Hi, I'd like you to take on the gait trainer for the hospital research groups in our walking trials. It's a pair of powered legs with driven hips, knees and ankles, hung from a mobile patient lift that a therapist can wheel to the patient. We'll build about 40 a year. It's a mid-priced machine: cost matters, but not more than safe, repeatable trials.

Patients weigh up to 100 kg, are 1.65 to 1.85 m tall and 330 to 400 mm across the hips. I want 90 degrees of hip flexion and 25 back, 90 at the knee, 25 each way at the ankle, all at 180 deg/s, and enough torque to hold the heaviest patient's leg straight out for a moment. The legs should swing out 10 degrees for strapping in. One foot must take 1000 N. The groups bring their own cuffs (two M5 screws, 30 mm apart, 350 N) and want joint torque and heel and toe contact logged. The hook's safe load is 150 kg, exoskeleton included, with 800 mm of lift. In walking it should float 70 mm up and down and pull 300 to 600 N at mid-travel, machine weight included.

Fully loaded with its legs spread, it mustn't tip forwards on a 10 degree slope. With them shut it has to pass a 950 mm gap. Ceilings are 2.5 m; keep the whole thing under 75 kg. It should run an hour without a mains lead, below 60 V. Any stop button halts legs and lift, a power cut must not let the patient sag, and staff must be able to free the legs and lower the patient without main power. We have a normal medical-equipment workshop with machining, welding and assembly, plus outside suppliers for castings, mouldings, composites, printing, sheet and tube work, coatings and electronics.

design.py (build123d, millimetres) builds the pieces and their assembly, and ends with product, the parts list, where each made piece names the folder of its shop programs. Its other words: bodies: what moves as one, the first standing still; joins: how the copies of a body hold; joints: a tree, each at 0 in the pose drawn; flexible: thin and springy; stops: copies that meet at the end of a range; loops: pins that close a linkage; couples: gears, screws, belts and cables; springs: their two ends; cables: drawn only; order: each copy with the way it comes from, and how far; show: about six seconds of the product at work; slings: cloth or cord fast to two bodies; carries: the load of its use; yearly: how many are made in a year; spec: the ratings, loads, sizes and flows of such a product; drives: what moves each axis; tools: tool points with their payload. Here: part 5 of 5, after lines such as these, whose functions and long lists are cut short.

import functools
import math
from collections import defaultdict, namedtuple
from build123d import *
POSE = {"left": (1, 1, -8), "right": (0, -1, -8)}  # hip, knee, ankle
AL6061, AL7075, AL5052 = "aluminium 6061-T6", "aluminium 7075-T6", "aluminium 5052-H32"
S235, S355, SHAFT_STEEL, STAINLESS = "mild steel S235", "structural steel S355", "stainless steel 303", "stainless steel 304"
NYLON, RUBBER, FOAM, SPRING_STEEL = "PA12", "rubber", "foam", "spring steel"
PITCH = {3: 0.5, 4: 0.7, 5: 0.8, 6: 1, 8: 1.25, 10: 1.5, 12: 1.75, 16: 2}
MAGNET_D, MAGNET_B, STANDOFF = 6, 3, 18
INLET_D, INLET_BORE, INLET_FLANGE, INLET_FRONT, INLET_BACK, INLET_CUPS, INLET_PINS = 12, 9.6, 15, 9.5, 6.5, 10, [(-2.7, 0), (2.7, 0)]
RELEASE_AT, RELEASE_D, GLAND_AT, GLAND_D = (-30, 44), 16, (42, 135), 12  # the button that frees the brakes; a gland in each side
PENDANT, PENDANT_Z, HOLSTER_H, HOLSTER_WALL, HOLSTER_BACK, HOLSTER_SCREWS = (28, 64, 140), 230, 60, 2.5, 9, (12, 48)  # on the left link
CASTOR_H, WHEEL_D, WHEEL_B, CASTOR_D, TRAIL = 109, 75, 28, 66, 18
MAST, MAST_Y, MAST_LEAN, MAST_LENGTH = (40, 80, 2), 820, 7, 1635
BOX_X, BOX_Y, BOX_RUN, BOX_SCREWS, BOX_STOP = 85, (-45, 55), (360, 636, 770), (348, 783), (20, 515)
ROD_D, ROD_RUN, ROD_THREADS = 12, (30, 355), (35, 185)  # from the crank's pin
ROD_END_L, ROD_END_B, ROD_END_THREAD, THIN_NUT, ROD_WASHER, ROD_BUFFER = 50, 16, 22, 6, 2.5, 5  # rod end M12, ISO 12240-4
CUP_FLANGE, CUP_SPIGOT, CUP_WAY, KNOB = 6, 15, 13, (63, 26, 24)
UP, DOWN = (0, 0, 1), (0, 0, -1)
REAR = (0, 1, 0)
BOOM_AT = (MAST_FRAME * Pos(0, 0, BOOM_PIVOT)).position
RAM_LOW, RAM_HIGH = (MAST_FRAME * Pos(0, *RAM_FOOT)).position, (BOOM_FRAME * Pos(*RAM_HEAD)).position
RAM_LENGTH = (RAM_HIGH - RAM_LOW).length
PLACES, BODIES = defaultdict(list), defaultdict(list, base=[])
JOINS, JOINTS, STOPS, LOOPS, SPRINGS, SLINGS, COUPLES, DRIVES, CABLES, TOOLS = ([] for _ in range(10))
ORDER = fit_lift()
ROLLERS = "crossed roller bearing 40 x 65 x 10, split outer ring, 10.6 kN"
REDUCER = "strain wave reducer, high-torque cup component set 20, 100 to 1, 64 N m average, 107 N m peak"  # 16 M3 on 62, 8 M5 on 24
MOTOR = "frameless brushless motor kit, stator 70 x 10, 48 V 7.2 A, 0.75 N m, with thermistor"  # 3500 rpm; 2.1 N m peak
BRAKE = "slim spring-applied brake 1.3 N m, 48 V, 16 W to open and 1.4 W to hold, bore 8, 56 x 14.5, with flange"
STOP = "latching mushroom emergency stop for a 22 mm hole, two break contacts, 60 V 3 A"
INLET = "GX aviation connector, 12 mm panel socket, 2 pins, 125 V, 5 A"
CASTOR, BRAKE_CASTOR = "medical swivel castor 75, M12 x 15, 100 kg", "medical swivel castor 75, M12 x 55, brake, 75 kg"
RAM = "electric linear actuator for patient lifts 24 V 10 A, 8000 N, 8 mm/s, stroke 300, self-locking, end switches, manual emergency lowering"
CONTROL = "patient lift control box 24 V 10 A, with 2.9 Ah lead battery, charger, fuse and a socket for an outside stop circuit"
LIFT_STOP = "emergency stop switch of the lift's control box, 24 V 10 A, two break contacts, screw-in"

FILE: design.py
CONTROLS = "CAN hand pendant 12 V 0.1 A, with display, six keys and emergency stop with two break contacts"
RELEASE = "momentary push switch for a 16 mm hole, one make contact, 60 V DC 3 A"
ROD_END = "rod end M12, female, right-hand, bore 12, 19 kN"
LIFT_STOP_THREAD = {"male": False, "d": 22, "pitch": 1.5, "from": [MAST[0] / 2 + BOX_X, *BOX_STOP], "to": [MAST[0] / 2 + BOX_X - 14, *BOX_STOP]}


def made(folder, material, finish):
    return {"folder": folder, "material": material, "finish": finish}


def bought(name, material, finish, grams, *threads):
    return {"bought": name, "material": material, "finish": finish, "grams": grams, **({"threads": list(threads)} if threads else {})}


def thread(male, d, start, end, pitch=None):
    return {"male": male, "d": d, "pitch": pitch or PITCH[d], "from": [0, 0, start], "to": [0, 0, end]}


def boom_angle(stroke):
    """Between mast lug and boom lug, about the boom's pivot."""
    a, b = (RAM_LOW - BOOM_AT).length, (RAM_HIGH - BOOM_AT).length
    return math.degrees(math.acos((a * a + b * b - (RAM_LENGTH + stroke) ** 2) / (2 * a * b)))


def stride(left, right, seconds, stroke):
    """A moment of the gait: hip, knee and ankle of each leg, from straight, and the lift's stroke. The hanger stays plumb,
    and without a user the relief stays on its upper buffer."""
    angles = {f"{side} {axis}": angle - posed for side, leg in (("left", left), ("right", right))
              for axis, angle, posed in zip(("hip", "knee", "ankle"), leg, POSE[side])}
    return {"move": {**angles, "lift": stroke, "hanger": boom_angle(stroke) - boom_angle(0)}, "seconds": seconds}


HEEL_STRIKE, STANCE, TOE_OFF, SWING, STEP_UP = (22, 4, 0), (2, 8, 5), (-12, 20, -10), (22, 62, 4), (70, 85, 12)

product = {
    "name": "Lower limb rehabilitation exoskeleton on a patient lift",
    "yearly": 40,
    "pieces": {  # "brass" on aluminium is a brass-coloured anodising
        "Gear housing": made("gear_housing", AL6061, "black anodised"),
        "Ankle gear housing": made("gear_housing", AL6061, "brass"),
        "Output hub": made("output_hub", AL7075, "black anodised"),
        "Clamp disc": made("clamp_disc", AL7075, "aluminium"),
        "Washer ring": made("washer_ring", STAINLESS, "stainless steel"),
        "Motor housing": made("motor_housing", AL6061, "aluminium"),
        "End plate": made("end_plate", AL6061, "aluminium"),
        "Bearing retainer": made("bearing_retainer", STAINLESS, "stainless steel"),
        "Rotor shaft": made("rotor_shaft", SHAFT_STEEL, "stainless steel"),
        "Drive board": made("drive_board", "FR4", "green"),
        "Drive cover": made("drive_cover", NYLON, "black paint"),
        "Ankle cover": made("ankle_cover", NYLON, "black paint"),
        "Left hip cover": made("left_hip_cover", NYLON, "black paint"),
        "Hood": made("hood", NYLON, "black paint"),
        "Ankle hood": made("hood", NYLON, "#c9a66b paint"),
        "Output bearing outer ring": bought(ROLLERS, "bearing steel", "ground steel", 93),
        "Output bearing inner ring": bought(ROLLERS, "bearing steel", "ground steel", 67),
        "Circular spline": bought(REDUCER, "cast iron", "grey steel", 130),
        "Flexspline": bought(REDUCER, "alloy steel", "bright steel", 56),
        "Wave generator": bought(REDUCER, "bearing steel", "bright steel", 84),
        "Motor stator": bought(MOTOR, "laminated silicon steel", "steel", 89),
        "Motor windings": bought(MOTOR, "copper, potted", "copper", 90),
        "Motor rotor": bought(MOTOR, "steel ring with neodymium magnets", "nickel", 72),
        "Rotor bearing inner ring": {"bought": "BEARING 6801"},
        "Rotor bearing outer ring": {"bought": "BEARING 6801"},
        "Bearing spring": {**bought("wave spring washer for bearing 6801, 20.7 x 17.4 x 0.25, 1.8 high when free, 25 N", "spring steel",
                                    "bright steel", 0.2), "flexible": True},
        "Brake body": bought(BRAKE, "mild steel", "zinc steel", 170),
        "Brake disc": bought(BRAKE, "steel hub with linings", "black linings", 20),
        "Wave key": bought("parallel key DIN6885 A 3 x 3 x 10, steel C45", "steel C45", "steel", 0.7),
        "Brake key": bought("parallel key DIN6885 A 2 x 2 x 8, steel C45", "steel C45", "steel", 0.3),
        "Output seal": bought("rotary shaft seal 45 x 55 x 4, nbr", "rubber NBR", "black rubber", 4),
        "Encoder ring": bought("absolute magnetic encoder ring 52 x 45 x 3, 18 bit", "steel with bonded ferrite", "dark grey", 9),
        "Encoder reader": bought("magnetic encoder reader, 4 mm barrel, 5 V, SPI", "stainless steel", "stainless steel", 2),
        "Encoder magnet": bought("encoder magnet, neodymium N35SH disc 6 x 3, diametrically magnetised", "neodymium", "nickel", 0.64),

        "Torque gauge": bought("strain gauge bridge 350 ohm with amplifier, 3.3 V, potted", "polyimide", "black plastic", 0.2),
        "Standoff": bought("male-female hexagon standoff M3 x 18 + 6, 5.5 across flats, brass", "brass", "brass", 3.6, thread(True, 3, 0, -6),
                           thread(False, 3, STANDOFF, STANDOFF - 7)),
        "Flexspline screw": {"bought": "ISO4762 M5x20"},
        "Spline screw": {"bought": "ISO4762 M3x12"},
        "Tie screw": {"bought": "ISO4762 M3x50"},
        "Shaft screw": {"bought": "ISO4762 M3x8"},
        "Shaft washer": bought("penny washer M3, 3.2 x 12 x 1", "mild steel", "zinc steel", 0.8),
        "Brake screw": {"bought": "ISO7380 M3x20"},
        "Board screw": {"bought": "ISO7380 M3x6"},
        "Hood screw": {"bought": "ISO7380 M3x8"},
        "Cover screw": {"bought": "ISO7380 M3x8"},
        "Flange screw": {"bought": "ISO10642 M3x20", "finish": "blackened steel"},
        "Arm screw": {"bought": "ISO10642 M4x20", "finish": "blackened steel"},
        "Retainer screw": {"bought": "ISO10642 M3x8"},
        "Wave shim": bought("shim ring 9 x 15 x 1.8, DIN 988", "spring steel", "steel", 1.6),
        "Stop buffer": bought("polyurethane rubber strip 7 x 2, 95 Shore A, cut to 5.5", "polyurethane rubber", "black rubber", 0.09),
        "Clocking pin": bought("hardened dowel pin 3 m6 x 10, steel, ISO 8734", "hardened steel, 60 HRC", "ground steel", 0.55),
        "Drive pin": bought("hardened dowel pin 4 m6 x 16, steel, ISO 8734", "hardened steel, 60 HRC", "ground steel", 1.6),
        "Hip arm": made("hip_arm", AL7075, "black anodised"),
        "Right hip arm": made("right_hip_arm", AL7075, "black anodised"),
        "Slide": made("slide", AL7075, "black anodised"),
        "Left knee slide": made("left_knee_slide", AL7075, "black anodised"),
        "Right knee slide": made("right_knee_slide", AL7075, "black anodised"),
        "Thigh groove cover": made("thigh_groove_cover", AL5052, "black anodised"),
        "Shank groove cover": made("shank_groove_cover", AL5052, "black anodised"),
        "Cuff block": made("cuff_block", AL7075, "black anodised"),
        "Thigh spine": made("thigh_spine", AL7075, "black anodised"),
        "Shank spine": made("shank_spine", AL7075, "black anodised"),
        "Thigh inner shell": made("thigh_inner_shell", NYLON, "black paint"),
        "Thigh outer shell": made("thigh_outer_shell", NYLON, "black paint"),
        "Shank inner shell": made("shank_inner_shell", NYLON, "black paint"),
        "Shank outer shell": made("shank_outer_shell", NYLON, "black paint"),
        "Clamp screw": {"bought": "ISO4762 M6x25", "finish": "blackened steel"},
        "Groove cover screw": {"bought": "ISO7380 M3x6", "finish": "blackened steel"},
        "Spine screw": {"bought": "TAPPING 2.9x9.5"},
        "Shell screw": {"bought": "TAPPING 2.9x13"},
        "Hip liner": bought("polyurethane tube 15 x 13, cut to 8", "polyurethane", "black plastic", 0.4),
        "Hip arm liner": bought("polyurethane tube 15 x 13, cut to 24", "polyurethane", "black plastic", 1.3),
        "Case liner": bought("polyurethane tube 15 x 13, cut to 8", "polyurethane", "black plastic", 0.4),
        "Ankle liner": bought("polyurethane tube 12 x 10, cut to 38", "polyurethane", "black plastic", 1.6),
        "Foot liner": bought("polyurethane tube 6 x 4, cut to 34", "polyurethane", "black plastic", 0.6),
        "Ankle arm": made("ankle_arm", AL7075, "black anodised"),
        "Foot clevis": made("foot_clevis", AL7075, "black anodised"),
        "Footplate": made("footplate", AL7075, "black paint"),
        "Sole pad": made("sole_pad", RUBBER, "black rubber"),
        "Sole carrier": made("sole_carrier", AL7075, "black anodised"),
        "Right sole carrier": made("right_sole_carrier", AL7075, "black anodised"),
        "Strap bracket": made("strap_bracket", AL5052, "aluminium"),
        "Heel upright": made("heel_upright", AL5052, "brass"),
        "Toe tread": made("toe_tread", RUBBER, "black rubber"),
        "Heel tread": made("heel_tread", RUBBER, "black rubber"),
        "Mid tread": made("mid_tread", RUBBER, "black rubber"),
        "Toe rocker": made("toe_rocker", NYLON, "black plastic"),
        "Heel rocker": made("heel_rocker", NYLON, "black plastic"),
        "Sole sensor": bought("film force sensor 25 x 35, 1000 N, two-core lead", "PET", "black plastic", 0.5),  # the tread passes it a part of the load
        "Carrier screw": {"bought": "ISO10642 M4x16", "finish": "blackened steel"},
        "Clevis screw": {"bought": "ISO10642 M8x25", "finish": "blackened steel"},
        "Bracket screw": {"bought": "ISO7380 M4x8", "finish": "blackened steel"},
        "Pivot screw": {"bought": "ISO7380 M8x20", "finish": "zinc steel"},
        "Limit screw": {"bought": "ISO7380 M6x20", "finish": "zinc steel"},
        "Pivot ring": bought("hardened inner ring IR 8 x 12 x 12.5", "bearing steel", "ground steel", 6),
        "Limit ring": bought("hardened inner ring IR 6 x 10 x 12", "bearing steel", "ground steel", 4.6),
        "Pivot bush": bought("wrapped composite bush 12 x 14 x 8", "mild steel strip with sintered bronze and PTFE lining", "tin-plated steel", 2.4),
        "Pivot washer": bought("PTFE shim washer 12.2 x 24 x 1", "PTFE", "white plastic", 0.7),
        "Hip clevis": made("hip_clevis", AL6061, "black anodised"),
        "Abduction lock pin": bought("ball lock pin 6 x 55, round handle, stainless, 16 kN double shear", "stainless steel", "stainless steel", 24),
        "Pelvic band": made("pelvic_band", AL5052, "black anodised"),
        "Pelvic cushion": made("pelvic_cushion", FOAM, "black foam"),
        "Band splice": made("band_splice", AL7075, "black anodised"),
        "Band stud": {"bought": "STUD M6x16"},
        "Band washer": {"bought": "ISO7089 M6"},
        "Belt strap": bought("polyester webbing 50 x 1.5, sewn round its bars, with a tail to set", "fabric", "black fabric", 18),
        "Belt buckle": bought("quick-release harness buckle for 50 webbing, 9 kN", "aluminium", "black anodised", 55),
        "Pelvis tube": made("pelvis_tube", AL6061, "black anodised"),
        "Right pelvis tube": made("right_pelvis_tube", AL6061, "black anodised"),
        "Pelvis bridge": made("pelvis_bridge", AL7075, "black anodised"),
        "Pinch screw": {"bought": "ISO4762 M6x30", "finish": "blackened steel"},
        "Spring pin": bought("slotted spring pin ISO 8752 6 x 40, heavy duty, 26.04 kN", SPRING_STEEL, "oiled spring steel", 5.3),
        "Braking resistor": bought("slim aluminium-housed braking resistor 12 ohm 100 W, 190 x 30 x 15, with thermostat that opens at 70 C",
                                   "aluminium, wire wound in ceramic", "aluminium", 160),
        "Resistor screw": {"bought": "ISO7380 M4x8"},
        "Back case": made("back_case", NYLON, "black plastic"),
        "Back lid": made("back_lid", NYLON, "black plastic"),
        "Main board": made("main_board", "FR4", "green"),
        "Battery": bought("lithium-ion battery pack 13S2P 48 V 6 Ah 45 A, 80 A for 3 s, with protection board and thermistor", "cells in shrink sleeve",
                          "blue plastic", 1400),
        "Reserve battery": bought("lithium polymer battery pack 13S1P 48 V 0.45 Ah 5 A, with protection board and thermistor", "cells in shrink sleeve",
                                  "blue plastic", 180),
        "Contactor": bought("sealed DC contactor, one make contact, 60 A, 450 V DC, breaks 600 A, coil 12 V 5.2 W", "PBT, ceramic arc chamber",
                            "black plastic", 170),
        "Contactor screw": {"bought": "TAPPING 4.2x9.5"},
        "Stop button": bought(STOP, "PA6", "red plastic", 25, thread(True, 22, 0, -10, 1.5)),
        "Stop contacts": bought(STOP, "PA6", "black plastic", 35, thread(False, 22, 0, -8, 1.5)),
        "Inlet shell": bought(INLET, "zinc alloy, nickel plated", "nickel", 5.2, thread(True, INLET_D, 0, INLET_FRONT, 1)),
        "Inlet insert": bought(INLET, "phenolic", "black plastic", 0.6),
        "Inlet pins": bought(INLET, "brass, silver plated", "brass", 0.2),
        "Inlet nut": bought(INLET, "brass, nickel plated", "nickel", 1, thread(False, INLET_D, 2, 4, 1)),
        "Power switch": {"bought": "SWITCH rocker"},
        "Release button": bought(RELEASE, "stainless steel", "stainless steel", 14, thread(True, RELEASE_D, 0, -15, 1)),
        "Release nut": bought(RELEASE, "brass, nickel plated", "nickel", 2, thread(False, RELEASE_D, 0, 3, 1)),
        "Case gland": {"bought": "GLAND M12", "finish": "black plastic"},
        "Gland nut": bought("lock nut M12 x 1.5 for a cable gland", "PA6", "black plastic", 0.7, thread(False, GLAND_D, 0, 4, 1.5)),
        "Pendant": bought(CONTROLS, "PC-ABS", "light grey plastic", 170, thread(False, 16, PENDANT[2], PENDANT[2] - 10, 1)),
        "Pendant stop": bought(CONTROLS, "PA6", "red plastic", 15, thread(True, 16, 0, -10, 1)),
        "Pendant holster": made("pendant_holster", NYLON, "black plastic"),
        "Holster screw": {"bought": "TAPPING 2.9x13"},
        "Pelvis plug": bought("ribbed round tube plug 30", "LDPE", "black plastic", 3),
        "Main board screw": {"bought": "TAPPING 2.9x6.5"},
        "Lid screw": {"bought": "TAPPING 2.9x13"},
        "Case bolt": {"bought": "ISO7380 M6x16"},
        "Case washer": {"bought": "ISO7089 M6"},
        "Clevis bolt": {"bought": "ISO7380 M6x16"},
        "Suspension link": made("suspension_link", AL7075, "black anodised"),
        "Link bolt": {"bought": "ISO4017 M8x30"},
        "Cross end": made("cross_end", S235, "white paint"),
        "Bulkhead": made("bulkhead", S235, "white paint"),
        "Quadrant": made("quadrant", S235, "white paint"),
        "Rear arm": made("rear_arm", S235, "white paint"),
        "Leg sleeve": made("leg_sleeve", S235, "white paint"),
        "Cheek packer": made("cheek_packer", S235, "white paint"),
        "Tube sleeve": made("tube_sleeve", S235, "white paint"),
        "Toe bar": made("toe_bar", S235, "white paint"),
        "Outrigger": made("outrigger", AL7075, "white paint"),
        "Handle": made("handle", S235, "white paint"),
        "Head plate": made("head_plate", S235, "white paint"),
        "Mast lug": made("mast_lug", S235, "white paint"),
        "Boom lug": made("boom_lug", S235, "white paint"),
        "Pivot sleeve": made("pivot_sleeve", S235, "white paint"),
        "Hanger lug": made("hanger_lug", S235, "white paint"),
        "Hanger tab": made("hanger_tab", AL7075, "black anodised"),
        "Tab screw": {"bought": "ISO4762 M5x40", "finish": "blackened steel"},
        "Hanger plug": bought("ribbed rectangular tube plug 30 x 40, for a wall of 1.5", "LDPE", "white plastic", 5),
        "Relief crank": made("relief_crank", AL7075, "aluminium"),
        "Spring post": made("spring_post", S235, "white paint"),
        "Spring rod": made("spring_rod", STAINLESS, "stainless steel"),
        "Spring seat": made("spring_seat", NYLON, "black plastic"),
        "Spring cup": made("spring_cup", NYLON, "black plastic"),
        "Relief spring": made("relief_spring", SPRING_STEEL, "zinc steel"),
        "Relief knob": bought("star knob 63, M12 threaded through, DIN 6336", "PA6 with steel bush", "black plastic", 60, thread(False, ROD_D, 0, KNOB[2])),
        "Rod end eye": bought(ROD_END, "steel", "zinc steel", 90, thread(False, ROD_D, ROD_END_L, ROD_END_L - ROD_END_THREAD)),
        "Rod end ball": bought(ROD_END, "bearing steel", "bright steel", 25),
        "Rod end spacer": bought("spacer sleeve 12.2 x 16 x 12, aluminium", "aluminium", "aluminium", 2.7),
        "Rod nut": {"bought": "ISO4035 M12"},
        "Rod buffer": bought("polyurethane rubber washer 12.2 x 24 x 5, 90 Shore A", "polyurethane rubber", "black rubber", 2),
        "Cross member": made("cross_member", S355, "white paint"),
        "Foot cheek": made("foot_cheek", S355, "white paint"),
        "Leg cheek": made("leg_cheek", S355, "white paint"),
        "Knuckle": made("knuckle", S355, "white paint"),
        "Leg tube": made("leg_tube", S355, "white paint"),
        "Mast": made("mast", S355, "white paint"),
        "Boom": made("boom", S355, "white paint"),
        "Hanger bar": made("hanger_bar", S355, "white paint"),
        "Toe cap": made("toe_cap", NYLON, "#8fd468 plastic"),
        "Castor stem": bought(CASTOR, "mild steel", "zinc steel", 130, thread(True, 12, CASTOR_H, CASTOR_H + 15)),
        "Castor fork": bought(CASTOR, "PA6", "white plastic", 150),
        "Castor wheel": bought(CASTOR, "PA6 with polyurethane tread", "dark grey plastic", 100),
        "Brake castor stem": bought(BRAKE_CASTOR, "mild steel", "zinc steel", 165, thread(True, 12, CASTOR_H, CASTOR_H + 55)),
        "Brake castor fork": bought(BRAKE_CASTOR, "PA6", "white plastic", 170),
        "Brake castor wheel": bought(BRAKE_CASTOR, "PA6 with TPE tread", "dark grey plastic", 100),
        "Brake castor pedal": bought(BRAKE_CASTOR, "PA6", "grey plastic", 25),
        "Clamp lever": bought("adjustable clamping lever M10 tapped, lever 92 mm, zinc", "zinc die casting", "black paint", 180,
                              thread(False, 10, 0, 20)),
        "Leg clamp bolt": bought("cup square bolt M10 x 80, DIN 603", "steel 8.8", "zinc steel", 58, thread(True, 10, -50, -80)),
        "Thrust washer": bought("PTFE shim washer 21 x 36 x 1.5", "PTFE", "white plastic", 2.2),
        "Leg pin": bought("shoulder screw 20 x 80, M16, ISO 7379, 12.9", "alloy steel 12.9", "blackened steel", 300, thread(True, 16, 0, -22)),
        "Pin spacer": bought("spacer sleeve 20.2 x 30 x 7, steel", "mild steel", "zinc steel", 21),
        "Pivot dome nut": {"bought": "DIN1587 M16"},
        "Castor dome nut": {"bought": "DIN1587 M12"},
        "Fold bolt": {"bought": "ISO4017 M10x55"},
        "Outrigger screw": {"bought": "ISO4762 M10x55", "finish": "blackened steel"},
        "Mast bolt": {"bought": "ISO4017 M12x65"},
        "Mast shim": made("mast_shim", STAINLESS, "stainless steel"),
        "Leg shim": made("leg_shim", STAINLESS, "stainless steel"),
        "Box screw": {"bought": "TAPPING 4.8x13", "finish": "blackened steel"},
        "Boom pin": bought("shoulder screw 12 x 50, M10, ISO 7379, 12.9", "alloy steel 12.9", "blackened steel", 68, thread(True, 10, 0, -16)),
        "Actuator pin": bought("shoulder screw 12 x 40, M10, ISO 7379, 12.9", "alloy steel 12.9", "blackened steel", 59, thread(True, 10, 0, -16)),
        "M6 nut": {"bought": "ISO7040 M6"},
        "M8 nut": {"bought": "ISO7040 M8"},
        "M10 nut": {"bought": "ISO7040 M10"},
        "M12 nut": {"bought": "ISO7040 M12"},
        "M10 washer": {"bought": "ISO7089 M10"},
        "M12 washer": {"bought": "ISO7089 M12"},
        "M16 washer": {"bought": "ISO7089 M16"},
        "Arm plug": bought("ribbed rectangular tube plug 30 x 40", "LDPE", "white plastic", 5),
        "Mast plug": bought("ribbed rectangular tube plug 40 x 80", "LDPE", "white plastic", 12),
        "Boom plug": bought("ribbed rectangular tube plug 30 x 60", "LDPE", "white plastic", 7),
        "Actuator case": bought(RAM, "aluminium tube, PC-ABS housing", "white plastic", 3200),
        "Actuator rod": bought(RAM, "steel", "stainless steel", 900),
        "Control box": bought(CONTROL, "PC-ABS, sealed lead cells", "light grey plastic", 3500, LIFT_STOP_THREAD),
        "Lift stop collar": bought(LIFT_STOP, "PA6", "yellow plastic", 10, thread(True, 22, 0, -10, 1.5)),
        "Lift stop head": bought(LIFT_STOP, "PA6", "red plastic", 20),
        "Hand control": bought("hand control for patient lifts, raise and lower keys, 24 V", "ABS", "light grey plastic", 140),
    },
    "bodies": dict(BODIES),
    "joins": JOINS,
    "joints": JOINTS,
    "stops": STOPS,
    "loops": LOOPS,
    "springs": SPRINGS,
    "slings": SLINGS,
    "couples": COUPLES,
    "drives": DRIVES,
    "tools": TOOLS,
    # Rails
    # 48 V: battery, by an XT90 plug and a 60 A DC contactor; for each leg a 20 A fuse and three MOSFETs, to its loom (1.5 mm2, XT30 plugs for 20 A
    #   and 40 A at peak). The controller holds a leg's mean current under 20 A; three drives at peak draw 39 A for a moment.
    # 48 V for the brakes, 2 A: behind the contactor, by a 3 A fuse and a MOSFET, on a core of its own, so that a turning motor can't keep a brake open.
    # Stops: the buttons on case, pendant and lift each have two break contacts. One chain feeds the contactor's coil and the MOSFETs' gates; either
    #   breaks the full current alone, and the controller proves both at each start. The other runs to the lift's control box.
    # Release, 2 A: while the button on the case is held, the reserve battery opens all six brakes by its own fuses and core, with the motors dead.
    #   It needs neither main battery nor controller, and works with the brakes' core shorted. The main battery keeps it charged.
    # Braking energy: above 56 V a chopper on the legs' side sends it into the 100 W resistor under the pelvis bridge, outside the case: 264 W at
    #   peak. Its 2 A slow fuse passes 48 W for good, and its thermostat lies in the stop chain.
    # 54.6 V, 2 A: a charger that stands apart, by the inlet, a 3 A fuse and a diode to the battery; the inlet's pins are dead.
    # 12 V and 3.3 V: 100 V converter on the main board, 1 A, for the contactor's coil, the pendant and the gait controller. The power switch starts it.
    # 12 V, 5 V and 3.3 V: 100 V converter on each drive board, 1 A, for its gate drivers, encoders, gauges and controller.
    # 24 V of the lift: its own lead battery, 10 A, by the control box to the actuator; the hand control plugs in there.
    # The pendant starts, pauses and sets the gait over CAN. Each drive board takes its loom from above and passes it on below.
    #   The bus runs from ankle to ankle; a solder jumper on those two boards ends it with 120 ohm.
    # Motor: three red phase leads and an MR30 plug (15 A, 30 A at peak) to the board's bridges, 7.2 A rated, 13.7 A at most. White lead: the winding's
    #   thermistor, by which the board cuts the current back. Brake: blue leads to its switch, 0.33 A to open, then pulsed; its spring holds 130 N m.
    # Rotor encoder: chip under the board. Output encoder and torque gauges: grey leads. Sole sensors: two leads to the ankle's board; hips and knees
    #   leave that socket empty.
    "cables": CABLES,
    "order": ORDER,
    "show": [stride(HEEL_STRIKE, TOE_OFF, 0.8, -6), stride(STANCE, SWING, 0.6, -10), stride(TOE_OFF, HEEL_STRIKE, 0.6, -14),
             stride(SWING, STANCE, 0.6, -18), stride(HEEL_STRIKE, TOE_OFF, 0.6, -21),
             stride(STANCE, STEP_UP, 0.9, -14), stride(STEP_UP, STANCE, 1, -7), stride((0, 0, 0), (0, 0, 0), 0.9, 0)],
    "carries": [{"on": ["Hanger tab-1", "Hanger tab-2"], "newtons": 1250}],  # with the exoskeleton, the lift's 150 kg
    "spec": {
        "grams": 61000,
        "volts": 48,
        # a user on one foot; a cuff at peak torque
        "loads": [{"on": "Footplate-1", "newtons": 1000, "way": DOWN, "at": next(tool["at"] for tool in TOOLS if tool["on"] == "Footplate-1")},
                  {"on": "Cuff block-1", "newtons": 350, "way": REAR}],
    },
}
